We need an autonomous mowing robot for electric pasture fences. Grass that touches the lowest wire earths the fence, and our grazing customers walk kilometres with a strimmer to keep it down. The robot should drive along the fence, cut the grass under the wire and look for faults on the way. We'd build about 10 a year.

The lowest wire hangs 200 mm above level ground, and whatever goes under it must clear it by 40 mm. I want a strip at least 350 mm wide, centred on the wire, cut to 90 mm or shorter on level ground. Anything tall stays 400 mm away from the wires. Posts up to 100 mm thick stand in that strip. It has to get past them alone, with a steady push of no more than 100 N, and survive hitting one squarely at full speed. Mow at 0.5 m/s, travel at 1 m/s, climb 15 degrees. Keep cutting where the ground under the fence dips 50 mm or rises 100 mm. Stones up to 60 mm hide in the grass. People will lift it by its outer end, so allow 120 N upward there.

It should run three hours on a charge, on 24 V, at 200 W average while mowing, and be sealed to IP54. Two people must be able to lift it, so 60 kg at most, and it travels on a trailer 1.5 m wide. The stop control belongs at least 1 m up, and the cutting must stop if the machine is lifted, tipped or opened. We have mills, lathes, welding, sheet metal work, printers and a paint line, plus suppliers for castings, mouldings, gears, heat treatment, grinding, extrusions, rubber and circuit boards.

# The design

**What has to fit under a 200 mm wire**

The machine is two things: a tall body that keeps its distance, and a low cutter that reaches sideways under the wire. With 40 mm of clearance, everything that passes under the wire gets 160 mm of height.

A rotary head is the obvious cutter. At 350 mm wide it wants several hundred watts in long grass, throws stones and winds up loose fence wire. My budget is 200 W for everything. A double reciprocating knife is flat and shears instead of striking, so I take that. Fifteen teeth at 28 mm pitch give 14 gaps, or 392 mm of cut. The blades lie 74 mm above ground.

Each blade moves 12 mm, in opposite directions, so they pass by 24 mm and close the 22 mm opening between tooth tips. The crank turns at 1,500 rpm, which is 50 strokes a second. At 0.56 m/s the machine advances 11 mm a stroke, and the teeth are 18 mm deep.

**Getting round a post**

A powered arm would need to see every post in time. A sprung arm needs to see nothing: the post pushes it back and it returns. The swing axis stands 545 mm left of the machine's centre as seen from the front, behind the wheels, and the arm folds back 90 degrees. The middle of the cut lies 239 mm outside that axis.

A hoop of 10 mm S355 rod surrounds the bar. Its front leg runs 6 to 17 mm ahead of the teeth, so posts meet the rod first. Folded, that leg stands 118 mm outside the axis. The near face of a 100 mm post in mid-strip is at 189 mm, so it passes.

A 220 N gas spring returns the arm. Its lever is 36 mm at home, 47 mm half way and 30 mm folded: 7.9, 10.4 and 6.6 N·m, and somewhat more as the gas is compressed. Skid drag and grass take about 5 N·m (7.5 N at 0.385 m plus 10 N at 0.24 m). A 40 N magnet on the home buffer, about 130 mm from the axis, adds roughly 5 N·m and stops the arm from fluttering. The push on a thick post peaks at about 12 N·m / 0.17 m = 70 N.

**Following the ground**

The arm hangs on a carrier that rocks about a lengthwise shaft, from 7 degrees down to 12 up. A skid under the bar, 800 mm from that shaft, sets the cutting height. A tension spring carries most of the weight, leaving an estimated 15 N on the skid. A vane and an inductive sensor let the knife run only from 4 degrees down to 8 up, which is 55 mm down and 112 mm up at the skid. The same sensor stops the knife when someone lifts the machine and the arm drops.

A square hit inboard of the swing axis sizes the carrier. At 1.1 m/s, 45 kg holds about 28 J. Absorbed over some 35 mm of give, with the force rising evenly, that peaks at 1.6 kN. At 415 mm from the float shaft it makes 664 N·m, or 433 MPa in a 25 mm shaft. S235 and S355 would both bend, so the shaft is tempered 42CrMo4, preheated for welding and hard-chromed on its journal. The beam is 30 x 30 x 3 tube in S355.

**Driving**

Four driven wheels would grip better, but two more gearmotors and wheels add about 13 kg and scrub the turf when turning. I use two driven wheels and a caster. The caster stands behind the left wheel under the arm's weight, and the battery sits to the right.

On 15 degrees, 45 kg needs 114 N plus about 44 N of rolling drag. That is 79 N a wheel, or 14 N·m at 177 mm radius. A 150 W motor at 3,000 rpm through a 50:1 worm gives 16 N·m continuously, 35 N·m at peak, and 60 rpm. The wheel does not hang on the gearbox: two 6204 bearings in a turned housing carry it, the outer one with about 0.6 kN at rest against a static rating of some 6.5 kN. With its outer key removed, a wheel turns free for towing.

**Making ten a year**

Ten a year pays for no moulds or press tools. Chassis, tub and hood are laser-cut and folded 5052, with radii that suit the sheet and clinch nuts where no spanner reaches. The rear frame, carrier and hoop are sawn tube, bar and cut plate, welded and powder-coated. The float tube and swing boss are finished after welding, because heat would pull their bores out of line.

The gear case is milled from 6061, with every seat cut from the open side in one set-up so that the shafts stay parallel. Blades are laser-cut tool steel, hardened and ground. The skid is printed in PA12, since its shape curves in every direction. Wheels, gearmotors, caster, springs, cutter motor, battery and drivers are bought. The gearboxes need a non-stock bolt pattern, which has to be ordered.

**Power, cables and stopping**

The battery holds 25.6 V x 30 Ah = 768 Wh, or 3.8 hours at 200 W. The cutter's 12 mm cable runs along the right rail and hangs in slack loops before the carrier and before the arm, so floating and swinging only flex it. The stereo camera, antenna and stop button stand on a mast. The stop button, hood switch, tilt switch, lift sensor and arm sensor act through wiring, not software. A clutch in the cutter gear slips at 5 N·m if wire jams the knife.

**Assembly and service**

Nose plate and rear frame go on the chassis first, then hubs and gearmotors, tub, mast and electronics. Carrier, caster and relief spring follow, then the finished arm on its pin, the wheels and last the hood. For new blades, the cutter's cover pulls off by hand once its screws are out. The gear case is greased through a nipple every 25 hours.

**Check against the brief**

- Strip: wide enough between posts, 392 mm against 350, but centred only if the machine steers within 21 mm of the wire's line, which is to be tested; missed for 0.2 m or more at each post. Stubble on level ground: met, 74 mm against 90.
- Wire clearance: met on level ground, 56 mm above the gas spring. Missed on rises: the 40 mm is lost once the skid climbs about 20 mm, and at 100 mm the arm reaches the wire. A 100 mm rise leaves the machine only 60 mm, so the buyer must say whether the wire can hang higher there.
- Tall parts: met by the body, whose camera stays 450 mm from the wire line. Missed by the cutter motor, which is 181 mm high and about 380 mm away, and by the loop of its cable at the arm, which rises to about 245 mm and comes within about 320 mm; both come nearer still as the arm folds. A motor 181 - 160 = 21 mm shorter and a cable loop laid below 160 mm must cure this. Whether a motor of 82 - 21 = 61 mm still has the torque, and so low a loop lets the arm fold, is to be checked.
- Post push: met by calculation, 70 N in mid-strip; a 100 mm post that stands 35 mm nearer the swing axis feels more than 100 N. It must drive on the wire's side of the posts, which puts them beyond mid-strip. Square hit at full speed: to be tested.
- Speed: met, 0.56 m/s at 30 rpm against 0.5, and 1.1 m/s at 60 against 1. Slope: not shown for the motors. Skid and grass drag pulls far outside the left wheel and so adds about 7 N·m to that wheel's 14, which makes 21 against 16 continuously and 35 at peak; at 52 kg the sum is about 23. The machine must be weighed, and how long the motors bear that torque worked out, or stronger ones chosen; grip to be tested.
- Rises: 112 mm by geometry. Dips: 55 mm by geometry. But the 12 and 5 mm to spare are only about 1 and half a millimetre at the sensor's vane, so both are to be tested.
- Stones: missed at the caster, whose 125 mm wheel may stub on a 60 mm stone. The frame clears 84 mm, the bar about 67 and the arm's pivot bracket 64. A swing boss 10 mm longer would put the bracket at 54 mm, where a stone strikes it, because the ramped shoe covers only part of it and swings away as the arm folds. The gear case, 49 mm up with its shoe and screw heads, must ride over on a ramp: to be tested. The caster needs a larger wheel, its size and its distance from the wires and the beam to be worked out.
- Tip lift: met by calculation. The hoop alone, held at its nose, sees 120 N x 520 mm over two rods, about 320 MPa against 355. The swing bushes, 32 mm apart, take 1.9 kN each, about 6 MPa.
- Run time: met, 3.8 hours against 3 at the 200 W budget; the draw itself is to be measured. IP54: to be tested.
- Mass: about 45 kg estimated, perhaps 52; met either way, under 60. Lifting by two people: missed, for want of handles. Width: met, 1.36 m against 1.5. Stop button: met, 1.11 m against 1.
- Knife stop when lifted, tipped or opened: provided for, to be tested.
- Fence faults: not shown. Camera and computer are aboard, but what they recognise has to be worked out and tested. Nothing measures the fence's voltage, so a sensor for it must be added unless the buyer is content with faults that can be seen.

Weak spots remain. First contact with a post asks about 100 N of the left wheel, half its load, and more as the arm turns, so wet turf may let it slip. The arm is fully out again only about 0.9 m past a post, which leaves a tuft behind it. So the controller backs it up short of the post, knife off, and it mows again. Skid and shoe slope for forward travel only and would catch a stone with the arm hard on its home stop, so both need a slope at the back too. Its shape, which must clear the pivot bracket and the knife's rear teeth, has to be worked out, and backing has to be tested. Nothing stops the knife on touch, because the arm must touch posts. The arm sensor, wired in like the lift sensor, stops it while the arm is more than about 4 degrees off home. Blunt fingers must reach past the teeth, and the hoop's front leg must move ahead of them so that posts still meet the rod first; how grass feeds then has to be tested. With the knife stopped, some 0.2 m of the strip stays uncut at each post: 100 mm beside it and the bar's depth of about 80 mm behind, or more where the skid stands behind the post. Grass there can still earth the fence, so the buyer has to decide whether a strimmer may finish the posts. Left loose, the sprung knife can swing at whoever lifts the machine. For lifting, the arm is therefore folded by hand, with the key out, and an M8 x 40 knob screw, which comes with the machine, goes into a steel block on the beam's end, just outside the hoop's rod. The gas spring's 6.6 N·m at 45 mm press on it with about 150 N, or 200 N with a third more for the compressed gas, which bends it to about 110 MPa. While the arm is locked there, its sensor keeps the knife off. There are no lifting handles. They must be added, and their places worked out from the mass centre with the arm folded, so that the machine hangs level between two people.

The changes still to come are not in the model that follows. The knife's fingers, the hoop and the handles hold up its release, and so do the wheel motors, the cutter motor, its cable loop, the skid, the shoe, the caster and the buyer's answers on the wire over rises, the grass at posts and the faults to be found.

design.py (build123d, millimetres) builds the pieces and their assembly, and ends with product, the parts list, where each made piece names the folder of its shop programs. Its other words: bodies: what moves as one, the first standing still; joins: how the copies of a body hold; joints: a tree, each at 0 in the pose drawn; stops: copies that meet at the end of a range; loops: pins that close a linkage; couples: gears, screws, belts and cables; rolls: how it runs on the floor; springs: their two ends; cables: drawn only; order: each copy with the way it comes from, and how far; show: about six seconds of the product at work; along: threaded on before the wire is fixed; yearly: how many are made in a year; spec: the ratings, loads, sizes and flows of such a product; drives: what moves each axis; tools: tool points with their payload; unit: two parts of one bought reducer or screw. Part 1 of 4:

FILE: design.py
"""Autonomous fence-line mowing robot. x across, y rearward from the tub's front, z up; it drives toward -y."""

import math

from build123d import *


# ---- Flat rubber seals, and the share of their thickness that is left when fitted
SEAL_T, SQUEEZED = 1, 0.8
SEAL_GAP = SQUEEZED * SEAL_T

# ---- Chassis. Heights of the vehicle are measured from the top of the deck.
DECK_Z = 272
CHASSIS_T, CHASSIS_R = 4, 5
CHASSIS_X, CHASSIS_FRONT, CHASSIS_REAR = 177, -19, 490
NOSE_T, NOSE_R, NOSE_EDGE, NOSE_KNEE = 3, 4, -12, (CHASSIS_FRONT, -54)  # the nose plate's face stands between the chassis sides
NOSE_ANGLE, NOSE_LENGTH = 40, 120
LIP_Y, LIP_Z = CHASSIS_FRONT + NOSE_T + 0.5, -32  # the deck's lip hangs behind that face
SIDE_EDGE = [(CHASSIS_REAR, -66, 20), (425, -150, 20), (90, -150, 20), (*NOSE_KNEE, 0)]  # lower edge
FRONT_BOLTS = [(86, -24), (36, -75), (81, -102)]
REAR_BOLTS = [(382, -29), (465, -51), (428, -79)]
DECK_WINDOWS = [(57, 182, 120, 150), (-30, 36, 150, 44)]  # they lighten the deck under the tub's floor

# ---- Wheels and their drives. Hub sizes run outward from the chassis side.
AXLE_Y, TYRE_R, TRACK = 150, 177, 512
AXLE_Z = TYRE_R - DECK_Z
LUGS, LUG_SWEEP, LUG_TIP_ANGLE, LEFT_WHEEL_LEAD, WALL_RIB_R = 16, 18, -9, 3, 135
BEAD_R = 76.2  # 6 inch rim
HUB_FLANGE, HUB_FLANGE_T, HUB_CORNER_D, HUB_BOLTS = 90, 12, 118, 66
HUB_D, HUB_L, PILOT_D, PILOT_L = 60, 50, 56, 7
WHEEL_BEARING = (20, 47, 14)  # 6204
BEARING_Z, SPACER_L = -3, 12
OUTER_BEARING_Z = BEARING_Z + WHEEL_BEARING[2] + SPACER_L
SHOULDER_Z = OUTER_BEARING_Z + WHEEL_BEARING[2]
BORE_GROOVE, SHAFT_GROOVE = (49.5, 1.85), (19, 1.3)  # DIN 472 and DIN 471
SEAL_D, SEAL_Z = 30, 42
RIM_Z, RIM_L, RIM_FACE, AXLE_END = 55, 60, 36, -72
WHEEL_KEY, WHEEL_KEY_DEPTH = (6, 32), 3.5  # DIN 6885 A
WHEEL_HUB_D, WHEEL_PLAY = 30, 0.3  # steel hub; with its key out, the wheel turns free for towing
KEY_SEATS = [(18, -40), (20, 74)]  # shaft diameter and place of each key
END_THREAD = 20
GEARBOX_W, WORM_Z, WORM_RATIO = 73, 40, 50  # worm gearbox: width, centres, ratio
WHEEL_MOTOR_D, WHEEL_MOTOR_Y = 60, (68, 180, 230)  # flange, rear shield and end of the cap

# ---- Rear frame and caster. The caster stands behind the left wheel, under the arm's weight.
END_PLATE_T, FRAME_TUBE, TUBE_WALL, SEAT_T = 6, 40, 2, 4
OUTRIGGER, OUTRIGGER_WALL, OUTRIGGER_X, OUTRIGGER_ANGLE, OUTRIGGER_REACH = (30, 50), 1.5, -55, 28, 455
CASTER_H, CASTER_D, CASTER_TRAIL, CASTER_HOLES = 155, 125, 38, (60, 80)
OUTRIGGER_Z = CASTER_H + SEAT_T + OUTRIGGER[1] / 2 - DECK_Z
CROSS_X, CROSS_Y, CROSS_Z = CHASSIS_X - CHASSIS_T - END_PLATE_T, 424, OUTRIGGER_Z + (OUTRIGGER[1] + FRAME_TUBE) / 2

# ---- Tub, rails and post
TUB_T, TUB_R, TUB_X, TUB_H = 2, 2, 165, 105
TUB_FRONT, TUB_REAR, TUB_FRONT_H, TUB_REAR_H, TUB_FLANGE = -2, 625, 80.5, 35, 18
GASKET_Y, TAIL_Y, TAIL_KNEE = 20, 462, 545  # the side walls ramp up from the front wall to their flanges at GASKET_Y
TUB_BOLTS = [(side * x, y) for x, y in ((130, 35), (135, 300), (30, 440)) for side in (1, -1)]
RAIL_W, RAIL_H, RAIL_WALL, RAIL_GAP, RAIL_Z, RAIL_Y = 15, 30, 1.5, 1, 94, (-22, 511)
RAIL_X = TUB_X + RAIL_GAP + RAIL_W / 2
RAIL_SCREWS, PACKING = (70, 215, 360, 480), 24
POST_H, POST_HOLES, POST_PITCH, POST_TOP_HOLE = 193, 8, 20, 16
POST_Y, POST_Z = RAIL_Y[1] - RAIL_H / 2, RAIL_Z + RAIL_H / 2
BAR_W, BAR_H, BAR_SCREWS = 20, 25, (-110, 0, 110)
BAR_X, BAR_Z = TUB_X + RAIL_GAP - 1.6, POST_Z - BAR_H / 2
CLEVIS_HOLE, CLEVIS_BOLT_HOLE = 1, 8.5  # the clevis sits in the second hole from the top
DRAIN_D, DRAIN_Z, BAR_THREADS = 4, 10, {6: 16, 5: 11}
GROMMET, SOCKET, SOCKET_HOLE = (120, 48), (63, 50), 28
FLOOR_GLANDS, REAR_GLAND, VENT = [(20, 302), (-20, 302)], (-40, 19), (10, 19)
LIFT_GLAND, FLOOR_DRAIN = (-71, 384), (94, 25)
CAMERA_GLAND, MAST_GLANDS = (350, 45), [(y, 45) for y in (385, 415, 445)]
CLIP_SCREW, CLIP_REACH, CLIP_R, CLIP_T = (30, 596), 13.5, 8.3, 1.8
CUTTER_CABLE_D, RAIL_TIES, MAST_TIES = 12, (48, 178, 319, 452), (357, 521, 635)

# ---- Hood
HOOD_T, HOOD_R, GASKET_T, GASKET_GAP = 1.5, 1.5, 5, 3.5
HOOD_Z = TUB_H + GASKET_GAP
KNEE, BROW, CREST, HEEL = (0, 106), (52, 195), (442, 274), (490, HOOD_Z + HOOD_T)
SKIRT_Z, TOE_Y, HOOD_FLANGE, FLANGE_Y = 86, 516, 14, (5.5, 487.5)
HOOD_SCREWS = [(110, 504), (-110, 504)]
CORNER_T, CORNER_BITE = 10, 4  # the foam at each front corner, and how far the tub's ramp sinks into it
ISOLATOR_UP, ISOLATOR_HOLES, ISOLATOR_D, ISOLATOR_T = 53, 47.5, 50, 7
ISOLATOR_STUDS, ISOLATOR_COVER = 26, (48, 22, 55)  # the cover's length, width and depth

# ---- Mast
MAST, MAST_Y, MAST_Z = 25, 305, (8, 728)
MAST_X = -(RAIL_X + RAIL_W / 2 + MAST / 2)
MAST_FOOT_BOLT, MAST_TOP_BOLTS = 25, (708, 668)
STRAP_T, STRAP_BOLTS = -MAST_X - MAST / 2 - CHASSIS_X, [(MAST_Y + dy, -22) for dy in (-20, 20)]
CAMERA_TILT, CAMERA_YAW, CAMERA_SHELF, CAMERA_SCREWS, PLATE_T = 25, -20, 62, 36, 3
LEDGE_X, LEDGE_Y, LEDGE_Z, LEDGE_W = -44, (68, 220), 40, 72  # the antenna bracket's ledge, from the upper head bolt
STOP_BUTTON_Y, ANTENNA_Y, STOP_BOX, STOP_BOX_HOLES = 105, 185, (68, 68, 53), [(20, 27), (-20, -27)]

# ---- Carrier: floats about a lengthwise axis
FLOAT_X, FLOAT_Z, FLOAT_RANGE = -130, 110.5, (-7, 12)
FLOAT_D, FLOAT_TUBE_D, FLOAT_TUBE_BORE, BUSH_T = 25, 35, 27, 1.5
FLOAT_BUSH = (FLOAT_D, 28, 21.5, 35)  # bore, seat, length and flange
FLOAT_TUBE_Y, END_PLAY = (345, 450), 0.6
STOP_PIN_D, STOP_PIN_R, STOP_PLATE_T = 14, 33, 6  # the plate passes under the outrigger as the carrier slides in
# The lift sensor sees a vane on the stop plate, and lets the knife run, only while the float stands in its window.
LIFT_WINDOW, LIFT_R, LIFT_ANGLE, LIFT_GAP, LIFT_TAB_Y = (-4, 8), 70, 20, 3, 420
BEAM, BEAM_WALL, BEAM_Y, BEAM_X = 30, 3, 695, (-541.1, -100)
LEVER, LEVER_HOLE = 20, 255
BEAM_TIES = (-195, -300)
CLEVIS_T, CLEVIS_W, CLEVIS_H, CLEVIS_L, CLEVIS_PIN, CLEVIS_CORNER = 2, 26, 25, 30, 21, 12
SPRING_WIRE, SPRING_D, SPRING_COILS = 2.8, 22, 80
CAP_T, BUFFER_H, BUFFER_STUD, BUFFER_LIFT = 6, 15, 10, 4
LATCH_BLOCK, LATCH_LIFT, LATCH_HOLE = (15, 20, 40), -15.5, 31  # for lifting, an M8 knob screw in it stands outside the folded hoop's rod
HOME_BUFFER, HOME_STUD, CATCH_MAGNET = (30, 30), 20, (25, 7)  # diameter and height
SHOE_T, SHOE_R, SHOE_W = 6, 14, 70

# ---- Arm. Its sizes are measured from the swing axis and from the plane between the blades.
SWING_X, SWING_Y, CUT_HEIGHT, SWING_RANGE = -545, 650, 74, 90
PIVOT_D, BOSS_D, BUSH_D, BOSS_Z, COLLAR_T = 20, 32, 23, (2, 49), 4  # the boss ends high enough for the bracket under it to clear 60 mm stones
SWING_BUSH = (PIVOT_D, BUSH_D, 16.5, 30)
SHOE_Z = BOSS_Z[0] - BUSH_T - COLLAR_T - SHOE_T
TIP_X, BAR_Y = -463, -67
HOOP_Z, HOOP_ROD, HOOP_R, HOOP_NOSE, HOOP_END = 44, 10, 40, -2, 530
HOOP_SKEW, HOOP_AHEAD = 1.5, 6.2  # nearly in line with the bar, its front leg meets posts 6 to 17 ahead of the teeth, and its rear leg lies against the boss
ARM_T, ROOT_T = 4, 6
STRUT_PLATE_X, STRUT_PLATE_Y = (168, 299), (-46, 71)
STRUT_HOLES, STRUT_PITCH, STRUT_HOLE_1, STRUT_SETTING = 7, 17, (180, 23), 5
STRUT_ANCHOR_X = 15
BUFFER_X, PAD_END, PAD_H, PAD_Y, ROOT_END = 130, 146, 28, -8.5, 135
SENSOR_GAP, SENSOR_Z, SENSOR_HOLE, TAB_X = 2, 45, 12.2, 175  # the pad passes the sensor's face sideways

# ---- Gas spring 6/15, as sold
GAS_SPRING_L = 245  # length extended, between the balls' middles
GAS_SPRING_STROKE = 90  # stroke
GAS_SPRING_ROD = 6  # rod diameter
GAS_SPRING_TUBE = 15  # tube diameter
GAS_SPRING_BODY = 120  # tube length
GAS_SPRING_BALL = 8  # ball diameter
GAS_SPRING_RISE = 9  # ball's middle above the bracket
GAS_SPRING_HEAD = 13  # socket's outer diameter
GAS_SPRING_SHANK = 8  # socket's shank diameter
GAS_SPRING_END = 16  # ball's middle to the shank's end
GAS_SPRING_TH = 6  # stud's thread
GAS_SPRING_TL = 13  # length of the stud's thread: the long stud, which reaches through the rivet nut's neck
GAS_SPRING_HEX = 8  # across the stud's flats

# ---- Cutter
BLADE_T, BLADE_PLAY, BLADE_BACK, BLADE_ROOT, BLADE_END = 2, 0.05, 16, 13, -520
TEETH, TOOTH_PITCH, TOOTH_TIP, TOOTH_ROOT, TOOTH_Y, FIRST_TOOTH = 15, 28, 6, 12, 34, -499
GULLET_R, BEVEL_ANGLE, BEVEL_LAND = 4, 45, 0.2
SPINE_Z = BLADE_T + 2 * BLADE_PLAY
SPINE_T, SPINE_W, STRIP_T, STRIP_W, SLEEVE_D = 3, 28, 2, 24, 9
STIFFENER_W, STIFFENER_H, STIFFENER_X = 15, 12, (-477, -38)
STIFFENER_Z = SPINE_Z + SPINE_T
BAR_SCREW_X, NOSE_SCREW_X = (-260, -160, -60), (12, 31)
SKID_X, SKID_SCREWS, BRIDGE_H = -385, 68, 14
SKID_DEPTH = CUT_HEIGHT - SPINE_Z - STRIP_T
SKID_SCREW_X = (SKID_X - SKID_SCREWS / 2, SKID_X + SKID_SCREWS / 2)
GUIDES = (*SKID_SCREW_X, *BAR_SCREW_X, *NOSE_SCREW_X)

# ---- Cutter drive
CRANK_X, THROW, ROD_L, ROD_T = 120, 6, 50, 4  # the blades pass by 24, which shuts each gullet to its tip
CRANK_D, CRANK_BEARING, CRANK_KEY, CRANK_KEY_DEPTH = 12, (12, 28, 8), (4, 25), 2.5  # 6001; DIN 6885 A
CRANK_KEYWAY, CRANK_COLLAR = CRANK_D / 2 + 1.8, (16, 2)
# Each crank bearing has one tight ring: the upper on its shaft, the lower in the cover, which so pulls off by hand.
CASE_SEAT_D, COVER_SEAT_D, LOWER_JOURNAL_D = CRANK_BEARING[1] + 0.02, CRANK_BEARING[1] - 0.02, CRANK_D - 0.02
ECCENTRIC_D, ECCENTRIC_T, DISC_D, PIN_D, PIN_L = 32, 4.3, 44, 8, 6
MODULE, PINION_TEETH, GEAR_TEETH, GEAR_W, PINION_W, BACKLASH = 0.8, 17, 85, 8, 10, 0.08
# Slip clutch: a disc spring clamps the gear's web between the hub's flange and a keyed washer with 1.6 kN; it slips at 5 N m when wire jams the blades.
CLUTCH_D, CLUTCH_PITCH, CLUTCH_L, CLUTCH_FLANGE, CLUTCH_NOSE, GEAR_WEB, PRESSURE_T = 20, 1, 16.5, (40, 2), (16, 0.8), 3, 1.5
DISC_SPRING, DISC_SPRING_H, CLUTCH_NUT = (20.4, 40, 1.5), 2.2, (32, 6)  # DIN 2093 B 40, as fitted; DIN 981 KM4
TAB_WASHER, TAB_W, TAB_R, TAB_PLAY = (26, 36, 1), 4, 8.5, 0.2  # DIN 5406 MB4; the inner tab ends TAB_R from the axis
MOTOR_X = CRANK_X + MODULE * (PINION_TEETH + GEAR_TEETH) / 2
GEAR_Z = BLADE_T + ECCENTRIC_T
UPPER_BEARING_Z, LOWER_BEARING_Z = GEAR_Z + CLUTCH_L, -GEAR_Z - CRANK_COLLAR[1] - CRANK_BEARING[2]
WEAR_T, WEAR_Z = 1, -GEAR_Z - 0.15  # the wear plate and its upper face
CASE_GASKET_T, CASE_TOP, COVER_BOTTOM, NOSE_TOP, CASE_FRONT = 0.5, 33, -20, 20, 40
RAMP_Y, RAMP_ANGLE, RAMP_L = -60, 35, 70
CASE_Z, ROD_ROOM = SQUEEZED * CASE_GASKET_T - SPINE_Z, GEAR_Z + 0.3
CASE_HALF = [(CASE_FRONT, 30, 6), (95, 47, 20), (145, 47, 20), (190, 18, 12)]
NOSE_HALF = [(4, 16, 4), (CASE_FRONT, 16, 0)]
GEAR_ROOM_R, GEAR_ROOM_Z, NUT_ROOM_R, PINION_ROOM_R, PINION_ROOM_Z, COVER_ROOM_R = 37, GEAR_Z + GEAR_W + 1, 19, 20, 17, 31
ROD_POCKET, FELT_POCKET, WINDOW = (54, 104, 42, 6), (43, 51, 36, 3), (26, 70, 27, 0)  # from, to, width, corner
WINDOW_Z = SPINE_Z + 0.8  # case and cover both stand clear of the blades, whatever the thickness of spine and gasket
FELT_T, FELT_SQUEEZE, RING_ROOM_D, CASE_THREADS = FELT_POCKET[1] - FELT_POCKET[0], 0.6, 22, {4: 10, 6: 11}
RING_ROOM_H, NIPPLE, NIPPLE_THREAD, COUPLER_ROOM = 0.5, (80, 18), 5.5, 20  # the case is greased every 25 hours, through the root plate
DOWEL, DOWEL_DEPTH, DOWEL_SLIP = (4, 12), 7, 4.03
COVER_SCREWS = [(x, side * y) for x, y in ((47, 24), (98, 40), (176, 20)) for side in (1, -1)]
DOWELS, CASE_BOLTS = [(146, 39), (72, -31)], [(72, 0), (CRANK_X, 28), (CRANK_X, -28)]
MOTOR_Z, MOTOR_STEP_X, MOTOR_PILOT, MOTOR_SCREWS, MOTOR_SHAFT, MOTOR_SHAFT_L = 25, MOTOR_X - 22, 17.5, 29, 6, 26
PINION_TOP, PINION_HUB_R, PINION_L, CROSS_PIN, CROSS_PIN_Z = GEAR_Z + (GEAR_W + PINION_W) / 2, 5.5, 16, (2, 10), 13  # teeth toward the motor; ISO 8752

# ---- Electrics in the tub. A unit is (x, y, holes apart in x, holes apart in y).
BATTERY, BATTERY_AT, BATTERY_POLES = (166, 197, 170), (57, 182), [(-55, -70), (-55, 70)]  # it stands to the right, against the arm's weight
ROD_Y, ROD_HOLE, ROD_END = 110, 7, 10
WHEEL_DRIVER, CUTTER_DRIVER, CONVERTER = (0, 370, 110, 60), (112, 385, 50, 80), (-112, 385, 50, 80)
MAIN_FUSE, FUSE_BLOCK = (-62, 110, 0, 70), (-62, 215, 0, 100)
CHARGE_FUSE, CONTACTOR, DRIVE_FUSES = (-118, 82, 0, 44), (-118, 155, 0, 70), (-118, 242, 0, 70)
FLOOR_UNITS = (WHEEL_DRIVER, CUTTER_DRIVER, CONVERTER, CONTACTOR, MAIN_FUSE, FUSE_BLOCK, DRIVE_FUSES, CHARGE_FUSE)
TRAY, TRAY_T, TRAY_POSTS, PILLAR_H, MOUNT_H = (0, 378, 286, 156), 4, (0, 378, 146, 136), 40, 15
TRAY_Z = TUB_T + PILLAR_H + MOUNT_H
COMPUTER, MODEM, TILT_SWITCH = (-79, 380, 116, 90), (82, 425, 110, 0), (3, 332, 0, 34)
TRAY_WINDOWS = [(*COMPUTER[:2], 84, 76), (82, 364, 84, 68)]
BOARD, BOARD_T, BOARD_CORNER, BOARD_HOLES, STANDOFF_H = (82, 362, 120, 80), 1.6, 3, (82, 362, 110, 70), 10
BOARD_PLUGS = {"supply": (-43, -33), "contactor": (-28, -33), "wheel driver": (2, -33), "cutter driver": (33, -33),
               "stop button": (-42, 33), "hood switch": (-25, 33), "arm sensor": (-8, 33), "charger": (24, 33), "lift sensor": (8, 33), "tilt switch": (39, 33)}
REED, MAGNET_OFFSET = (-60, 474, 22, 0), -12  # the magnet faces one end of the reed

# ---- Standard threads: pitch, clearance hole, spanner size, bolt head, nut, locknut
THREADS = {3: (0.5, 3.4, 5.5, 2, 2.4, 4), 4: (0.7, 4.5, 7, 2.8, 3.2, 5), 5: (0.8, 5.5, 8, 3.5, 4.7, 6.2), 6: (1, 6.6, 10, 4, 5.2, 7), 8: (1.25, 9, 13, 5.3, 6.8, 9.2), 10: (1.5, 11, 16, 6.4, 8.4, 11)}
PITCH, CLEAR = ({d: row[k] for d, row in THREADS.items()} for k in (0, 1))
CLINCH = {5: (6.4, 8.7, 2), 6: (8.7, 11, 4)}  # hole, body diameter, body height
RIVET_NUT = {5: (7, 10, 1, 12, 5.5), 6: (9, 13, 1.5, 12, 7), 8: (11, 16, 1.5, 14, 8)}  # hole, head, head thickness, length, thread
WASHER_T, END_WASHER_T, LOCK_WASHER_T, LEAD_IN = 1.6, 3, 2.2, 0.4
SPACER = {6: (6.2, 10), 8: (8.2, 12)}  # bore and diameter of the sleeves that keep bolts from crushing tubes

X, Y, Z = Vector(1, 0, 0), Vector(0, 1, 0), Vector(0, 0, 1)
UP, DOWN = (Align.CENTER, Align.CENTER, Align.MIN), (Align.CENTER, Align.CENTER, Align.MAX)
CUT, FLIP, SIDES = Mode.SUBTRACT, Rot(180, 0, 0), (1, -1)


# ================================================================ Sketches and places
def at(point, way=Z, x_dir=None):
    """A place at point whose z axis points along way."""
    way = Vector(way).normalized()
    return Plane(point, x_dir=x_dir or (X if abs(way.X) < 0.5 else Z), z_dir=way).location


def across(y):
    """An upright plane at y for sketches in x and z; it extrudes toward -y."""
    return Plane.XZ.offset(-y)


def pattern(unit):
    """The two or four screw places of a unit."""
    x, y, wide, long = unit
    return sorted({(x + i * wide / 2, y + j * long / 2) for i in (1, -1) for j in (1, -1)})


def both_sides(half):
    """An outline that is symmetric about the x axis, from its upper half."""
    return [*half, *[(x, -y, r) for x, y, r in reversed(half)]]


def outline(plane, points):
    """A closed sketch through (u, v) or (u, v, corner radius)."""
    with BuildSketch(plane) as sketch:
        Polygon(*[p[:2] for p in points], align=None)
        for u, v, radius in [p for p in points if len(p) > 2 and p[2]]:
            fillet(sketch.vertices().sort_by_distance((u, v, 0))[0], radius)
    return sketch.sketch


def folded(plane, points, t, r):
    """The section of a folded sheet: points follow one face, the metal lies to their right, r is the inside radius."""
    path = [Vector(p) for p in points]
    ways = [(b - a).normalized() for a, b in zip(path, path[1:])]
    near, far = [], []
    for p, before, after in zip(path, [ways[0], *ways], [*ways, ways[-1]]):
        q = p + (before + after).cross(Z) * (t / (1 + before.dot(after)))
        turn = before.cross(after).Z
        radii = (0, 0) if abs(turn) < 1e-6 else (r, r + t) if turn > 0 else (r + t, r)
        near.append((p.X, p.Y, radii[0]))
        far.append((q.X, q.Y, radii[1]))
    return outline(plane, near + far[::-1])


def tube_section(plane, w, h, wall):
    with BuildSketch(plane) as sketch:
        RectangleRounded(w, h, wall + 0.5)
        RectangleRounded(w - 2 * wall, h - 2 * wall, 0.5, mode=CUT)
    return sketch.sketch


def half_section(points):
    """(radius, z) points of a turned piece."""
    return outline(Plane.XZ, points)


def ring_section(bore, d, length, edge=0.3):
    a, b = bore / 2, d / 2
    return half_section([(a + edge, 0), (b - edge, 0), (b, edge), (b, length - edge), (b - edge, length), (a + edge, length), (a, length - edge), (a, edge)])


def tapped_hole(d, depth):
    """A blind thread that runs down from z = 0, with its tap drill three pitches deeper."""
    core, deep = (d - PITCH[d]) / 2, depth + 3 * PITCH[d]
    with BuildPart() as hole:
        revolve(half_section([(0, 0), (d / 2, 0), (d / 2, -depth), (core, -depth), (core, -deep), (0, -deep - 0.36 * core)]), Axis.Z)
    return hole.part


def lead_in(d):
    """The chamfer of a bore that runs down from z = 0."""
    with BuildPart() as mouth:
        Cone(d / 2 - 0.1, d / 2 + LEAD_IN, LEAD_IN + 0.1, align=DOWN)
    return mouth.part


def windows(plane, sizes):
    """Round-cornered openings, each (x, y, width, length)."""
    with BuildSketch(plane) as sketch:
        for x, y, wide, long in sizes:
            with Locations((x, y)):
                RectangleRounded(wide, long, 15)
    return sketch.sketch


def keyed_bore(plane, d, width, reach):
    with BuildSketch(plane) as sketch:
        Circle(d / 2)
        Rectangle(reach, width, align=(Align.MIN, Align.CENTER))
    return sketch.sketch


def arc_slot(plane, radius, start, sweep, width):
    with BuildSketch() as sketch:
        with BuildLine(mode=Mode.PRIVATE):
            middle = CenterArc((0, 0), radius, start, sweep)
        SlotArc(middle, width)
    return plane * sketch.sketch


def involute_gear(teeth):
    """20 degree teeth, the first on +x."""
    pitch_r = MODULE * teeth / 2
    base, tip, root = pitch_r * math.cos(math.radians(20)), pitch_r + MODULE, pitch_r - 1.25 * MODULE
    involute = lambda r: math.sqrt(max((r / base) ** 2 - 1, 0)) - math.acos(min(base / r, 1))
    half = lambda r: math.degrees((math.pi * MODULE / 2 - BACKLASH) / (2 * pitch_r) + involute(pitch_r) - involute(r))
    point = lambda r, side, n=0: (X * r).rotate(Axis.Z, 360 * n / teeth + side * half(r))
    with BuildLine(mode=Mode.PRIVATE) as tooth:
        ThreePointArc(point(root, -1), point(pitch_r, -1), point(tip, -1))
        Line(point(tip, -1), point(tip, 1))
        ThreePointArc(point(tip, 1), point(pitch_r, 1), point(root, 1))
        Line(point(root, 1), point(root, -1, 1))
    with BuildSketch() as sketch:
        make_face([edge.rotate(Axis.Z, 360 * k / teeth) for k in range(teeth) for edge in tooth.edges()])
    return sketch.sketch


def slope(a, b, distance=0, x=0):
    """A place on the outside of the sheet that runs from (y, z) point a to b, that far from a."""
    way = Vector(0, b[0] - a[0], b[1] - a[1]).normalized()
    return at(Vector(x, *a) + way * distance, X.cross(way))


DECK = Pos(0, 0, DECK_Z)
ARM = Pos(SWING_X, SWING_Y, CUT_HEIGHT)
CUTTER = ARM * Pos(0, BAR_Y, 0)
HOOP_ON_ARM = Pos(TIP_X, BAR_Y, HOOP_Z) * Rot(0, 0, HOOP_SKEW) * Pos(0, -HOOP_AHEAD)
HOOP = ARM * HOOP_ON_ARM
HOOP_REAR_END = round(HOOP_ON_ARM.inverse().position.X) + HOOP_ROD
TAIL_END = (TUB_REAR - TUB_T, TUB_REAR_H)
ISOLATOR = slope(KNEE, BROW, ISOLATOR_UP)
OUTRIGGER_ROOT = Pos(OUTRIGGER_X, CROSS_Y) * Rot(0, 0, OUTRIGGER_ANGLE)
PAD_X, PAD_Z = (round(math.sqrt((BOSS_D / 2) ** 2 - PAD_Y ** 2), 1), PAD_END), FLOAT_Z - CUT_HEIGHT
CAMERA_SEAT = Pos(-PLATE_T / 2 - 34, 0, CAMERA_SHELF) * Rot(0, 0, CAMERA_YAW)
STRUT_HOLE_PLACES = [(STRUT_HOLE_1[0] + k * STRUT_PITCH, STRUT_HOLE_1[1]) for k in range(STRUT_HOLES)]
POST_HOLE_Z = [POST_H - POST_TOP_HOLE - k * POST_PITCH for k in range(POST_HOLES)]
LIFT_SPOT = (X * LIFT_R).rotate(Axis.Z, LIFT_ANGLE)  # across and up from the float's axis
FLOOR_SCREWS = [p for unit in FLOOR_UNITS for p in pattern(unit)]
BATTERY_RODS = pattern((*BATTERY_AT, 0, 2 * ROD_Y))


# ================================================================ Chassis and rear frame
def make_chassis():
    bend = CHASSIS_T + CHASSIS_R + 1
    with BuildPart() as pan:
        extrude(folded(across(CHASSIS_REAR), [(-CHASSIS_X, -20), (-CHASSIS_X, 0), (CHASSIS_X, 0), (CHASSIS_X, -20)], CHASSIS_T, CHASSIS_R), CHASSIS_REAR - LIP_Y - bend)
        for x in (-CHASSIS_X, CHASSIS_X - CHASSIS_T):
            extrude(outline(Plane.YZ.offset(x), [(CHASSIS_FRONT, -bend), (CHASSIS_REAR, -bend), *SIDE_EDGE]), CHASSIS_T)
        extrude(folded(Plane.YZ, [(LIP_Y, LIP_Z), (LIP_Y, 0), (0, 0)], CHASSIS_T, CHASSIS_R), CHASSIS_X - bend, both=True)
        extrude(windows(Plane.XY, DECK_WINDOWS), -CHASSIS_T, mode=CUT)
        with BuildSketch(Plane.YZ):
            with Locations(*FRONT_BOLTS, *REAR_BOLTS):
                Circle(CLEAR[6] / 2)
            with Locations((AXLE_Y, AXLE_Z)):
                Circle(PILOT_D / 2 + 0.2)
                with GridLocations(HUB_BOLTS, HUB_BOLTS, 2, 2):
                    Circle(CLEAR[8] / 2)
        extrude(amount=CHASSIS_X, both=True, mode=CUT)
        with Locations(*[at((-CHASSIS_X, y, z), X) for y, z in STRAP_BOLTS]):
            Hole(CLINCH[6][0] / 2, CHASSIS_T)
        for places, d in ((TUB_BOLTS + BATTERY_RODS, CLINCH[6][0]), (FLOOR_GLANDS, 32), ([LIFT_GLAND, FLOOR_DRAIN], 24), (FLOOR_SCREWS + pattern(TRAY_POSTS), 4)):
            with Locations(*places):
                Hole(d / 2, CHASSIS_T)
    return pan.part


def make_nose_plate():
    x, bend = CHASSIS_X - CHASSIS_T, NOSE_T + NOSE_R + 1
    down = Y.rotate(Axis.X, -NOSE_ANGLE)
    web = Plane(at(Vector(0, *NOSE_KNEE) + down * bend, down))
    foot = NOSE_KNEE[1] + NOSE_R
    edge = [web.from_local_coords((0, -bend, s)) for s in (0, NOSE_LENGTH)]
    with BuildPart() as plate:
        extrude(folded(web, [(-x, -bend), (-x, 0), (x, 0), (x, -bend)], NOSE_T, NOSE_R), NOSE_LENGTH)
        for side in (-x, x - NOSE_T):
            extrude(outline(Plane.YZ.offset(side), [*[(p.Y, p.Z) for p in edge], (98, -120, 8), (98, -12, 6), (70, -12, 20), (4, -46, 6)]), NOSE_T)
        extrude(folded(Plane.YZ, [(web.origin.Y, web.origin.Z), NOSE_KNEE, (CHASSIS_FRONT, foot)], NOSE_T, NOSE_R), x - bend, both=True)
        extrude(outline(across(CHASSIS_FRONT), [(0.5 - x, foot), (x - 0.5, foot), (x - 0.5, NOSE_EDGE), (0.5 - x, NOSE_EDGE)]), -NOSE_T)
        with BuildSketch(Plane.YZ):
            with Locations(*FRONT_BOLTS):
                Circle(CLINCH[6][0] / 2)
        extrude(amount=x, both=True, mode=CUT)
    return plate.part


def make_end_plate():
    with BuildPart() as plate:
        extrude(outline(Plane.YZ, [(368, -11, 6), (450, -11, 10), (478, -42, 10), (478, -60, 10), (440, -92, 10), (414, -92, 10), (368, -42, 10)]), END_PLATE_T)
        with Locations(*[at((0, y, z), X) for y, z in REAR_BOLTS]):
            Hole(6 / 2, END_PLATE_T)
        with Locations(at((0, CROSS_Y, CROSS_Z), X)):  # vents the tube
            Hole(4, END_PLATE_T)
    return plate.part


def make_cross_tube():
    with BuildPart() as tube:
        extrude(tube_section(Plane.YZ, FRAME_TUBE, FRAME_TUBE, TUBE_WALL), CROSS_X, both=True)
    return tube.part


DROP_L = DECK_Z + CROSS_Z - FRAME_TUBE / 2 - FLOAT_Z
DROP_END = -26


def make_drop_tube():
    with BuildPart() as tube:
        extrude(tube_section(Plane.XY.offset(DROP_END), FRAME_TUBE, FRAME_TUBE, TUBE_WALL), DROP_L - DROP_END)
        for z, d in ((0, FLOAT_TUBE_D), (STOP_PIN_R, STOP_PIN_D)):
            with Locations(at((0, 0, z), Y)):
                Hole(d / 2, FRAME_TUBE)
    return tube.part


OUTRIGGER_Y = (-FRAME_TUBE / 2 - 10, OUTRIGGER_REACH + CASTER_HOLES[1] / 2)


def make_outrigger():
    with BuildPart() as tube:
        extrude(tube_section(across(OUTRIGGER_Y[1]), *OUTRIGGER, OUTRIGGER_WALL), OUTRIGGER_Y[1] - OUTRIGGER_Y[0])
    return tube.part


def make_caster_seat():
    with BuildPart() as seat:
        with BuildSketch():
            RectangleRounded(CASTER_HOLES[0] + 28, CASTER_HOLES[1] + 28, 10)
        extrude(amount=SEAT_T)
        with GridLocations(*CASTER_HOLES, 2, 2):
            Hole(CLEAR[8] / 2, SEAT_T)
    return seat.part


FLOAT_TUBE_L = FLOAT_TUBE_Y[1] - FLOAT_TUBE_Y[0]
STOP_PIN_L = FRAME_TUBE + 20


def make_float_tube():
    with BuildPart() as tube:
        revolve(ring_section(FLOAT_BUSH[1], FLOAT_TUBE_D, FLOAT_TUBE_L, 0.5), Axis.Z)
    return tube.part


def make_stop_pin():
    with BuildPart() as pin:
        Cylinder(STOP_PIN_D / 2, STOP_PIN_L, align=UP)
        chamfer(pin.edges().filter_by(GeomType.CIRCLE), 1)
    return pin.part


def make_lift_tab():
    root, half = FRAME_TUBE / 2, 13
    low, high, tip = LIFT_SPOT.Y - half, LIFT_SPOT.Y + half, LIFT_SPOT.X + half
    with BuildPart() as tab:
        extrude(outline(Plane.XY, [(root, low), (tip, low, 12), (tip, high, 12), (root, high)]), ARM_T)
        with Locations(LIFT_SPOT):
            Hole(SENSOR_HOLE / 2, ARM_T)
    return tab.part


# ================================================================ Wheel hubs
# Both bearings are pressed on the axle by their inner rings; their outer rings then slide into the housing by hand.
HUB_BORE = (WHEEL_BEARING[1] + 0.02) / 2  # H7
HUB_OUTSIDE = [(PILOT_D / 2 - 0.8, -PILOT_L), (PILOT_D / 2, 0.8 - PILOT_L), (PILOT_D / 2, 0), (HUB_CORNER_D / 2, 0), (HUB_CORNER_D / 2, HUB_FLANGE_T), (HUB_D / 2 + 2, HUB_FLANGE_T), (HUB_D / 2, HUB_FLANGE_T + 2), (HUB_D / 2, HUB_L - 1), (HUB_D / 2 - 1, HUB_L)]
HUB_INSIDE = [(HUB_BORE + 0.6, HUB_L), (HUB_BORE, HUB_L - 1), (HUB_BORE, BEARING_Z), (HUB_BORE - 3, BEARING_Z), (HUB_BORE - 3, -PILOT_L)]


def make_bearing_housing():
    with BuildPart() as housing:
        revolve(half_section(HUB_OUTSIDE + HUB_INSIDE), Axis.Z)
        Box(HUB_FLANGE, HUB_FLANGE, 3 * HUB_L, mode=Mode.INTERSECT)
        with Locations((0, 0, SHOULDER_Z)):
            Cylinder(BORE_GROOVE[0] / 2, BORE_GROOVE[1], align=UP, mode=CUT)
        with GridLocations(HUB_BOLTS, HUB_BOLTS, 2, 2):
            Hole(CLEAR[8] / 2, HUB_FLANGE_T)
    return housing.part


SPACER_RING = (WHEEL_BEARING[0] + 0.2, 26, SPACER_L)  # between the inner rings


def make_spacer_ring():
    with BuildPart() as ring:
        revolve(ring_section(*SPACER_RING), Axis.Z)
    return ring.part


AXLE_TIP, JOURNAL_R, STUB_R, WHEEL_SEAT_R = RIM_Z + RIM_L + WHEEL_PLAY, 20.01 / 2, 17.98 / 2, 19.98 / 2
AXLE_INNER = [(STUB_R - 1, AXLE_END), (STUB_R, AXLE_END + 1), (STUB_R, -8.5), (JOURNAL_R, -7.5), (JOURNAL_R, SHOULDER_Z), (13, SHOULDER_Z), (13, SHOULDER_Z + 1), (SEAL_D / 2, SHOULDER_Z + 4.5)]
AXLE_OUTER = [(SEAL_D / 2, RIM_Z - 3), (SEAL_D / 2 - 1.2, RIM_Z), (WHEEL_SEAT_R, RIM_Z), (WHEEL_SEAT_R, AXLE_TIP - 1), (WHEEL_SEAT_R - 1, AXLE_TIP)]


def make_axle():
    with BuildPart() as axle:
        revolve(half_section([(0, AXLE_END), *AXLE_INNER, *AXLE_OUTER, (0, AXLE_TIP)]), Axis.Z)
        with BuildSketch(Plane.XY.offset(BEARING_Z)):
            Circle(JOURNAL_R + 1)
            Circle(SHAFT_GROOVE[0] / 2, mode=CUT)
        extrude(amount=-SHAFT_GROOVE[1], mode=CUT)
        for d, z in KEY_SEATS:
            with BuildSketch(Plane(at((d / 2 - WHEEL_KEY_DEPTH, 0, z), X))):
                SlotOverall(WHEEL_KEY[1], WHEEL_KEY[0])
            extrude(amount=WHEEL_KEY[0], mode=CUT)
        with Locations((0, 0, AXLE_TIP)):
            add(tapped_hole(10, END_THREAD), mode=CUT)
    return axle.part


# ================================================================ Tub, rails and hood
def make_tub():
    bend, inner = TUB_T + TUB_R + 0.5, TUB_X - TUB_T
    y0, y1 = TUB_FRONT + TUB_T + 0.2, TUB_REAR - TUB_T - 0.2
    side_wall = [(y0, bend), (y1, bend), (y1, TUB_REAR_H), (TAIL_KNEE, TUB_H, TUB_T + TUB_R), (TAIL_Y, TUB_H), (TAIL_Y, TUB_H - bend - 1), (TAIL_Y - 2, TUB_H - bend - 1), (TAIL_Y - 2, TUB_H - bend), (GASKET_Y, TUB_H - bend), (y0, TUB_FRONT_H)]
    with BuildPart() as tub:
        extrude(folded(across(TUB_REAR - bend), [(TUB_X, bend), (TUB_X, 0), (-TUB_X, 0), (-TUB_X, bend)], TUB_T, TUB_R), TUB_REAR - TUB_FRONT - 2 * bend)
        extrude(folded(Plane.YZ, [(TUB_REAR, bend), (TUB_REAR, 0), (TUB_FRONT, 0), (TUB_FRONT, bend)], TUB_T, TUB_R), TUB_X - bend, both=True)
        for x in (-TUB_X, inner):
            extrude(outline(Plane.YZ.offset(x), side_wall), TUB_T)
        for flange in ([(TUB_X - TUB_FLANGE, TUB_H), (TUB_X, TUB_H), (TUB_X, TUB_H - bend)], [(-TUB_X, TUB_H - bend), (-TUB_X, TUB_H), (TUB_FLANGE - TUB_X, TUB_H)]):
            extrude(folded(across(TAIL_Y - 2), flange, TUB_T, TUB_R), TAIL_Y - 2 - GASKET_Y)
        for y, high in ((TUB_FRONT + TUB_T, TUB_FRONT_H), (TUB_REAR, TUB_REAR_H)):  # the corners are welded shut, and are drawn as folded, with their slits
            extrude(outline(across(y), [(-TUB_X, bend), (TUB_X, bend), (TUB_X, high), (-TUB_X, high)]), TUB_T)
        holes = [([at((x, y, 0)) for x, y in TUB_BOLTS + BATTERY_RODS], 7),
                 ([at((x, y, 0)) for x, y in FLOOR_SCREWS + pattern(TRAY_POSTS)], 5),
                 ([at((x, y, 0)) for x, y in FLOOR_GLANDS], 16.3),
                 ([at((x, y, 0)) for x, y in (LIFT_GLAND, FLOOR_DRAIN)], 12.3),
                 ([at((side * TUB_X, y, RAIL_Z), X) for side in (1, -1) for y in RAIL_SCREWS], 6),
                 ([at((-TUB_X, MAST_Y, RAIL_Z), X)], 7),
                 ([at((-TUB_X, *CAMERA_GLAND), X)], 20.3),
                 ([at((*CLIP_SCREW, 0))], CLINCH[5][0]),
                 ([at((-TUB_X, y, z), X) for y, z in MAST_GLANDS] + [at((x, TUB_REAR, z), Y) for x, z in (REAR_GLAND, VENT)], 12.3),
                 ([at((GROMMET[0], TUB_FRONT, GROMMET[1]), Y)], 25),
                 ([at((SOCKET[0], TUB_FRONT, SOCKET[1]), Y)], SOCKET_HOLE + 0.3)]
        for places, d in holes:
            with Locations(*places):
                Hole(d / 2, TUB_T)
    return tub.part


def make_tail_cover():
    with BuildPart() as cover:
        extrude(folded(Plane.YZ, [(TAIL_Y, TUB_H), (TAIL_KNEE, TUB_H), TAIL_END], TUB_T, TUB_R), TUB_X - TUB_T, both=True)
        for places, d in ((HOOD_SCREWS, CLINCH[5][0]), (pattern(REED), CLEAR[3])):
            with Locations(*[(x, y, TUB_H) for x, y in places]):
                Hole(d / 2, TUB_T)
    return cover.part


def rail(side, through):
    """side: 1 right, -1 left. Rivet nuts sit in the wall toward the tub."""
    with BuildPart() as tube:
        extrude(tube_section(across(RAIL_Y[1]), RAIL_W, RAIL_H, RAIL_WALL), RAIL_Y[1] - RAIL_Y[0])
        with Locations(*[at((-side * RAIL_W / 2, y, 0), X) for y in RAIL_SCREWS]):
            Hole(RIVET_NUT[5][0] / 2, RAIL_WALL)
        with Locations(*[at((0, y, z), X) for y, z in through]):
            Hole(CLEAR[6] / 2, RAIL_W)
    return tube.part


def make_rail_packing():  # one at each screw: the rail bears on the tub, and the ties pass between them
    with BuildPart() as pad:
        with BuildSketch():
            RectangleRounded(PACKING, PACKING, 3)
        extrude(amount=RAIL_GAP)
        Hole(RIVET_NUT[5][1] / 2 + 0.5, RAIL_GAP)
    return pad.part


BAR_BOLT = (-BAR_W / 2, BAR_Z - RAIL_Z)


def make_right_rail():
    return rail(1, [BAR_BOLT])


def make_left_rail():
    return rail(-1, [BAR_BOLT, (MAST_Y, 0)])


def make_post():
    with BuildPart() as post:
        extrude(tube_section(Plane.XY, RAIL_W, RAIL_H, RAIL_WALL), POST_H)
        with Locations(*[at((0, 0, z), X) for z in POST_HOLE_Z]):
            Hole(CLEVIS_BOLT_HOLE / 2, RAIL_W)
        with Locations(at((-RAIL_W / 2, 0, DRAIN_Z), X)):
            Hole(DRAIN_D / 2, RAIL_WALL)
    return post.part


def make_front_bar():
    with BuildPart() as bar:
        Box(2 * BAR_X, BAR_W, BAR_H)
        with Locations(at((BAR_X, 0, 0), X), at((-BAR_X, 0, 0), -X)):
            add(tapped_hole(6, BAR_THREADS[6]), mode=CUT)
        with Locations(*[at((x, BAR_W / 2, 0), Y) for x in BAR_SCREWS]):
            add(tapped_hole(5, BAR_THREADS[5]), mode=CUT)
    return bar.part


def make_hood():
    bend, t = HOOD_T + HOOD_R + 0.3, HOOD_T
    front, top, rear = Plane(slope(KNEE, BROW)), Plane(slope(BROW, CREST)), Plane(slope(CREST, HEEL))
    front_l, top_l, rear_l = math.dist(KNEE, BROW), math.dist(BROW, CREST), math.dist(CREST, HEEL)
    flat_x, wing_x, low = TUB_X - bend, TUB_X - t - 0.5, HOOD_Z + bend
    with BuildPart() as hood:  # the corners are welded shut and dressed, and are drawn as folded, with their slits
        extrude(folded(Plane.YZ, [(0, SKIRT_Z), KNEE, BROW, CREST, HEEL, (TOE_Y, HEEL[1])], t, HOOD_R), flat_x, both=True)
        with Locations(*[(side * TUB_X, 0, SKIRT_Z) for side in SIDES]):  # the skirt ends at the corner seals
            Box(2 * CORNER_T, 4 * bend, KNEE[1] - SKIRT_Z + 2 * bend, align=UP, mode=CUT)
        extrude(outline(front, [(-wing_x, 4), (wing_x, 4), (wing_x, front_l - bend), (-wing_x, front_l - bend)]), -t)
        extrude(outline(rear, [(-wing_x, bend), (wing_x, bend), (wing_x, rear_l - bend), (-wing_x, rear_l - bend)]), -t)
        start = Plane(at(top.from_local_coords((0, top_l - bend, 0)), -top.y_dir))
        extrude(folded(start, [(-TUB_X, -bend), (-TUB_X, 0), (TUB_X, 0), (TUB_X, -bend)], t, HOOD_R), top_l - bend - 1.6)
        eaves = [top.from_local_coords((0, s, -bend)) for s in (-3, top_l)]
        for x in (-TUB_X, TUB_X - t):
            extrude(outline(Plane.YZ.offset(x), [(KNEE[0] + 3.4, low), (HEEL[0] - 0.5, low), *[(p.Y, p.Z) for p in eaves[::-1]]]), t)
        for flange in ([(TUB_X, low), (TUB_X, HOOD_Z), (TUB_X - HOOD_FLANGE, HOOD_Z)], [(HOOD_FLANGE - TUB_X, HOOD_Z), (-TUB_X, HOOD_Z), (-TUB_X, low)]):
            extrude(folded(across(FLANGE_Y[1]), flange, t, HOOD_R), FLANGE_Y[1] - FLANGE_Y[0])
        with BuildSketch(Plane(ISOLATOR)):
            Circle(ISOLATOR_D / 2 + 0.5)
            with GridLocations(ISOLATOR_HOLES, ISOLATOR_HOLES, 2, 2):
                Circle(CLEAR[4] / 2)
        extrude(amount=-t, mode=CUT)
        with Locations(*[at((x, 0, BAR_Z), Y) for x in BAR_SCREWS], *[(x, y, HOOD_Z) for x, y in HOOD_SCREWS]):
            Hole(6 / 2, t)
    return hood.part


def isolator_flange():
    with BuildSketch() as flange:
        Circle(29)
        for angle in (45, -45):
            SlotCenterToCenter(ISOLATOR_HOLES * math.sqrt(2), 14, rotation=angle)
        fillet([v for v in flange.vertices() if math.hypot(v.X, v.Y) < 30 and min(abs(v.X), abs(v.Y)) > 1], 5)
    return flange.sketch


def make_isolator_gasket():
    with BuildPart() as gasket:
        extrude(isolator_flange(), SEAL_T)
        Hole(ISOLATOR_D / 2 + 0.2, SEAL_T)
        with GridLocations(ISOLATOR_HOLES, ISOLATOR_HOLES, 2, 2):
            Hole(4.2 / 2, SEAL_T)
    return gasket.part


def make_hood_gasket():
    inner, y0, y1 = TUB_X - HOOD_FLANGE, GASKET_Y, TOE_Y
    with BuildPart() as gasket:
        extrude(outline(Plane.XY, [(TUB_X, y0), (TUB_X, y1), (-TUB_X, y1), (-TUB_X, y0), (-inner, y0), (-inner, HEEL[0], 4), (inner, HEEL[0], 4), (inner, y0)]), GASKET_T)
        with Locations(*HOOD_SCREWS):
            Hole(5.5, GASKET_T)
    return gasket.part


def make_front_gasket():
    with BuildPart() as gasket:
        Box(2 * TUB_X, 8, GASKET_T, align=UP)
    return gasket.part


def make_corner_seal():  # it carries the seal from the front gasket up the tub's ramp to the hood gasket
    rear, top = GASKET_Y + GASKET_T - GASKET_GAP, TUB_H + GASKET_T
    low = TUB_FRONT_H - CORNER_BITE
    with BuildPart() as seal:
        extrude(outline(Plane.XY, [(0, low), (rear, low + rear), (rear, top), (7, top), (7, top + 6), (2.5, POST_Z), (0, POST_Z)]), CORNER_T)
    return seal.part


# ================================================================ Mast
def make_mast():
    with BuildPart() as mast:
        extrude(tube_section(Plane.XY.offset(MAST_Z[0]), MAST, MAST, TUBE_WALL), MAST_Z[1] - MAST_Z[0])
        with Locations(*[at((0, 0, z), X) for z in (MAST_FOOT_BOLT, RAIL_Z, *MAST_TOP_BOLTS)]):
            Hole(CLEAR[6] / 2, MAST)
    return mast.part


TOP_PITCH = MAST_TOP_BOLTS[0] - MAST_TOP_BOLTS[1]


def make_mast_strap():  # it ties the mast's foot to the chassis
    with BuildPart() as strap:
        extrude(outline(Plane.YZ, [(MAST_Y + side * y, z, r) for side in SIDES for y, z, r in [(32, -34, 6), (32, 10, 10), (16, 38, 6)][::side]]), STRAP_T)
        with Locations(*[at((0, y, z), X) for y, z in [*STRAP_BOLTS, (MAST_Y, MAST_FOOT_BOLT)]]):
            Hole(CLEAR[6] / 2, STRAP_T)
    return strap.part


def make_camera_bracket():
    t, bend = PLATE_T, 2 * PLATE_T + 2
    with BuildPart() as bracket:
        extrude(folded(Plane.XZ, [(-66, CAMERA_SHELF), (t, CAMERA_SHELF), (t, CAMERA_SHELF - bend)], t, t + 1), 22, both=True)
        extrude(outline(Plane.YZ, [(-22, CAMERA_SHELF - bend), (22, CAMERA_SHELF - bend), (22, 0, 0), (10, -54, 8), (-24, -54, 20), (-46, -26, 12), (-22, 14, 20)]), t)
        with Locations(at((0, 0, 0), X)):
            Hole(CLEAR[6] / 2, t)
        extrude(arc_slot(Plane.YZ, TOP_PITCH, -90 - CAMERA_TILT - 15, 30, CLEAR[6]), t, mode=CUT)
        with Locations(CAMERA_SEAT):
            with GridLocations(CAMERA_SCREWS, 0, 2, 1):
                Hole(CLEAR[4] / 2, t)
    return bracket.part


def make_antenna_bracket():  # it carries the stop button too
    (y0, y1), t, bend = LEDGE_Y, PLATE_T, 2 * PLATE_T + 2
    with BuildPart() as bracket:
        extrude(folded(across(y1), [(LEDGE_X - LEDGE_W / 2, LEDGE_Z), (0, LEDGE_Z), (0, LEDGE_Z - bend)], t, t + 1), y1 - y0)
        extrude(outline(Plane.YZ, [(y0, LEDGE_Z - bend), (y1, LEDGE_Z - bend), (y1, 16, 8), (12, -TOP_PITCH - 12, 10), (-12, -TOP_PITCH - 12, 6), (-12, 12, 6), (y0, 12, 6)]), -t)
        with Locations(at((0, 0, 0), X), at((0, 0, -TOP_PITCH), X)):
            Hole(CLEAR[6] / 2, t)
        for places, d in (([(0, ANTENNA_Y)], 12.3), ([(0, STOP_BUTTON_Y)], 22), ([(x, y + STOP_BUTTON_Y) for x, y in STOP_BOX_HOLES], CLEAR[4])):
            with Locations(*[(x + LEDGE_X, y, LEDGE_Z) for x, y in places]):
                Hole(d / 2, t)
    return bracket.part

# ================================================================ Carrier
SHAFT_Y = (FLOAT_TUBE_Y[0] - BUSH_T - END_PLAY, BEAM_Y + BEAM / 2 + 4)
SHAFT_L = SHAFT_Y[1] - SHAFT_Y[0]


def make_float_shaft():
    with BuildPart() as shaft:
        Cylinder(FLOAT_D / 2, SHAFT_L, align=DOWN)
        add(tapped_hole(10, END_THREAD), mode=CUT)
    return shaft.part


def make_stop_plate():
    (low, high), play = FLOAT_RANGE, 0.5
    short = math.degrees(play / STOP_PIN_R)
    with BuildPart() as plate:
        with BuildSketch():
            Circle(22)
            with PolarLocations(STOP_PIN_R, 2, 90 + low, high - low, endpoint=True):
                Circle(STOP_PIN_D)
            make_hull()
            with PolarLocations(LIFT_R / 2 + 5, 1, LIFT_ANGLE + sum(LIFT_WINDOW) / 2):  # the lift sensor's vane
                RectangleRounded(LIFT_R + 10, round(LIFT_R * math.radians(LIFT_WINDOW[1] - LIFT_WINDOW[0])), 3)
        extrude(amount=STOP_PLATE_T)
        Hole(FLOAT_D / 2 + 0.1, STOP_PLATE_T)
        extrude(arc_slot(Plane.XY, STOP_PIN_R, 90 + low + short, high - low - 2 * short, STOP_PIN_D + 2 * play), STOP_PLATE_T, mode=CUT)
    return plate.part


def make_beam():
    with BuildPart() as beam:
        extrude(tube_section(Plane.YZ.offset(BEAM_X[0]), BEAM, BEAM, BEAM_WALL), BEAM_X[1] - BEAM_X[0])
        with Locations(at((FLOAT_X, 0, 0), Y)):
            Hole(FLOAT_D / 2, BEAM)
        for place, d in ((at((SWING_X + STRUT_ANCHOR_X, 0, BEAM / 2)), 6), (at((SWING_X + BUFFER_X, -BEAM / 2, 0), Y), 8)):
            with Locations(place):
                Hole(RIVET_NUT[d][0] / 2, BEAM_WALL)
    return beam.part


SENSOR_Y = PAD_Y - ROOT_T / 2


def make_sensor_tab():
    root, flat = BEAM_Y - BEAM / 2 - SWING_Y, BEAM / 2 - BEAM_WALL - 0.5
    low, high, tip = SENSOR_Z - 11, SENSOR_Z + 11, SENSOR_Y - 11
    with BuildPart() as tab:
        extrude(outline(Plane.XY, [(root, PAD_Z - flat), (root, PAD_Z + flat), (0, high, 10), (tip, high, 10), (tip, low, 10), (0, low, 10)]), ARM_T)
        with Locations((SENSOR_Y, SENSOR_Z)):
            Hole(SENSOR_HOLE / 2, ARM_T)
    return tab.part


def make_beam_cap():
    with BuildPart() as cap:
        with BuildSketch():
            RectangleRounded(BEAM, BEAM, BEAM_WALL + 0.5)
        extrude(amount=CAP_T)
        with Locations((BUFFER_LIFT, 0)):
            Hole(6 / 2, CAP_T)
    return cap.part


def make_latch_block():
    with BuildPart() as block:
        Box(*LATCH_BLOCK, align=UP)
        with Locations(at((0, 0, LATCH_HOLE), X)):  # M8 thread
            Hole(8 / 2, LATCH_BLOCK[0])
    return block.part


LEVER_L = LEVER_HOLE + 16


def make_lever():
    with BuildPart() as lever:
        extrude(tube_section(Plane.XY, LEVER, LEVER, TUBE_WALL), LEVER_L)
        with Locations(at((0, 0, LEVER_HOLE), X)):
            Hole(CLEVIS_BOLT_HOLE / 2, LEVER)
        with Locations(at((LEVER / 2, 0, DRAIN_Z), X)):
            Hole(DRAIN_D / 2, TUBE_WALL)
    return lever.part


def make_clevis():
    half = CLEVIS_W / 2
    with BuildPart() as clevis:
        extrude(folded(Plane.YZ, [(half, CLEVIS_L), (half, 0), (-half, 0), (-half, CLEVIS_L)], CLEVIS_T, CLEVIS_T), CLEVIS_H / 2, both=True)
        fillet(clevis.edges().filter_by(Axis.Y).group_by(Axis.Z)[-1], CLEVIS_CORNER)
        Hole(CLEVIS_BOLT_HOLE / 2, CLEVIS_T)
        with Locations(at((0, 0, CLEVIS_PIN), Y)):
            Hole(CLEAR[6] / 2, half)
    return clevis.part


def make_pivot_bracket():
    x0, y = BEAM_X[0] - SWING_X, BEAM_Y + BEAM / 2 - SWING_Y + SHOE_T
    flat, top = y - SHOE_T - SHOE_R - 1, PAD_Z + 8
    with BuildPart() as bracket:
        extrude(folded(Plane.YZ.offset(x0), [(y, top), (y, SHOE_Z), (flat, SHOE_Z)], SHOE_T, SHOE_R), SHOE_W)
        extrude(outline(Plane.XY.offset(SHOE_Z), [(x0, flat), (x0 + SHOE_W, flat), (x0 + SHOE_W, 30, 10), (12, -21, 20), (-21, -21, 20), (-21, 12, 20), (x0, 40, 0)]), SHOE_T)
        with Locations((0, 0, SHOE_Z)):
            Hole(16.2 / 2, SHOE_T)
    return bracket.part


PIN_COLLAR_Z, PIN_TOP = SHOE_Z + SHOE_T, BOSS_Z[1] + BUSH_T + END_PLAY
SWING_PIN_FOOT = [(7.5, SHOE_Z), (8, SHOE_Z + 0.5), (8, PIN_COLLAR_Z), (15, PIN_COLLAR_Z)]
SWING_PIN_STEM = [(15, PIN_COLLAR_Z + COLLAR_T), (PIVOT_D / 2, PIN_COLLAR_Z + COLLAR_T), (PIVOT_D / 2, PIN_TOP - 1), (PIVOT_D / 2 - 0.6, PIN_TOP)]


def make_swing_pin():
    with BuildPart() as pin:
        revolve(half_section([(0, SHOE_Z), *SWING_PIN_FOOT, *SWING_PIN_STEM, (0, PIN_TOP)]), Axis.Z)
        with Locations((0, 0, PIN_TOP)):
            add(tapped_hole(10, END_THREAD), mode=CUT)
    return pin.part


# ================================================================ Hoop
def make_hoop():
    with BuildPart() as hoop:
        with BuildLine():
            Line((HOOP_END, -HOOP_R), (HOOP_NOSE, -HOOP_R))
            ThreePointArc((HOOP_NOSE, -HOOP_R), (HOOP_NOSE - HOOP_R, 0), (HOOP_NOSE, HOOP_R))
            Line((HOOP_NOSE, HOOP_R), (HOOP_REAR_END, HOOP_R))
        with BuildSketch(Plane(at((HOOP_END, -HOOP_R, 0), -X))):
            Circle(HOOP_ROD / 2)
        sweep()
    return hoop.part


def make_tip_plate():
    half = HOOP_R - HOOP_ROD / 2
    with BuildPart() as plate:
        extrude(outline(Plane.XY, both_sides([(22, half, 0), (HOOP_NOSE - 28, half, 30)])), ARM_T)
        with Locations((0, HOOP_AHEAD)):
            Hole(CLEAR[8] / 2, ARM_T)
    return plate.part


def make_strut_plate():
    with BuildPart() as plate:
        extrude(outline(Plane.XY, [(STRUT_PLATE_X[i], STRUT_PLATE_Y[j], 2) for i, j in ((0, 0), (1, 0), (1, 1), (0, 1))]), ARM_T)
        with Locations(*STRUT_HOLE_PLACES):
            Hole(CLEAR[6] / 2, ARM_T)
    return plate.part


def make_root_plate():
    front, edge = BAR_Y - 40, PAD_Y - ROOT_T
    with BuildPart() as plate:
        extrude(outline(Plane.XY, [(-22, -30, 3), (10, -34, 6), (16, front, 4), (ROOT_END, front, 6), (ROOT_END, edge), (PAD_X[0], edge), (PAD_X[0], 0), (-22, 0, 3)]), ROOT_T)
        Hole(BOSS_D / 2 + 0.1, ROOT_T)
        with Locations(*[(x, y + BAR_Y) for x, y in CASE_BOLTS]):
            Hole(CLEAR[6] / 2, ROOT_T)
        with Locations((NIPPLE[0], NIPPLE[1] + BAR_Y)):
            Hole(COUPLER_ROOM / 2, ROOT_T)
    return plate.part


def make_stop_pad():  # it is also the rib that carries the arm's moment into the boss
    with BuildPart() as pad:
        with BuildSketch():
            RectangleRounded(PAD_X[1] - PAD_X[0], PAD_H, 1)
        extrude(amount=ROOT_T)
    return pad.part


BOSS_L = BOSS_Z[1] - BOSS_Z[0]


def make_swing_boss():
    with BuildPart() as boss:
        revolve(ring_section(BUSH_D, BOSS_D, BOSS_L, 0.5), Axis.Z)
    return boss.part


TIP_SPACER = (8.5, 15, HOOP_Z - ARM_T / 2 - STIFFENER_Z - STIFFENER_H)


def make_tip_spacer():
    with BuildPart() as spacer:
        revolve(ring_section(*TIP_SPACER), Axis.Z)
    return spacer.part


# ================================================================ Cutter bar
TOOTH_ROWS = ((-1, FIRST_TOOTH), (1, FIRST_TOOTH - 2 * THROW))  # staggered, so that one blade turned over mates with another
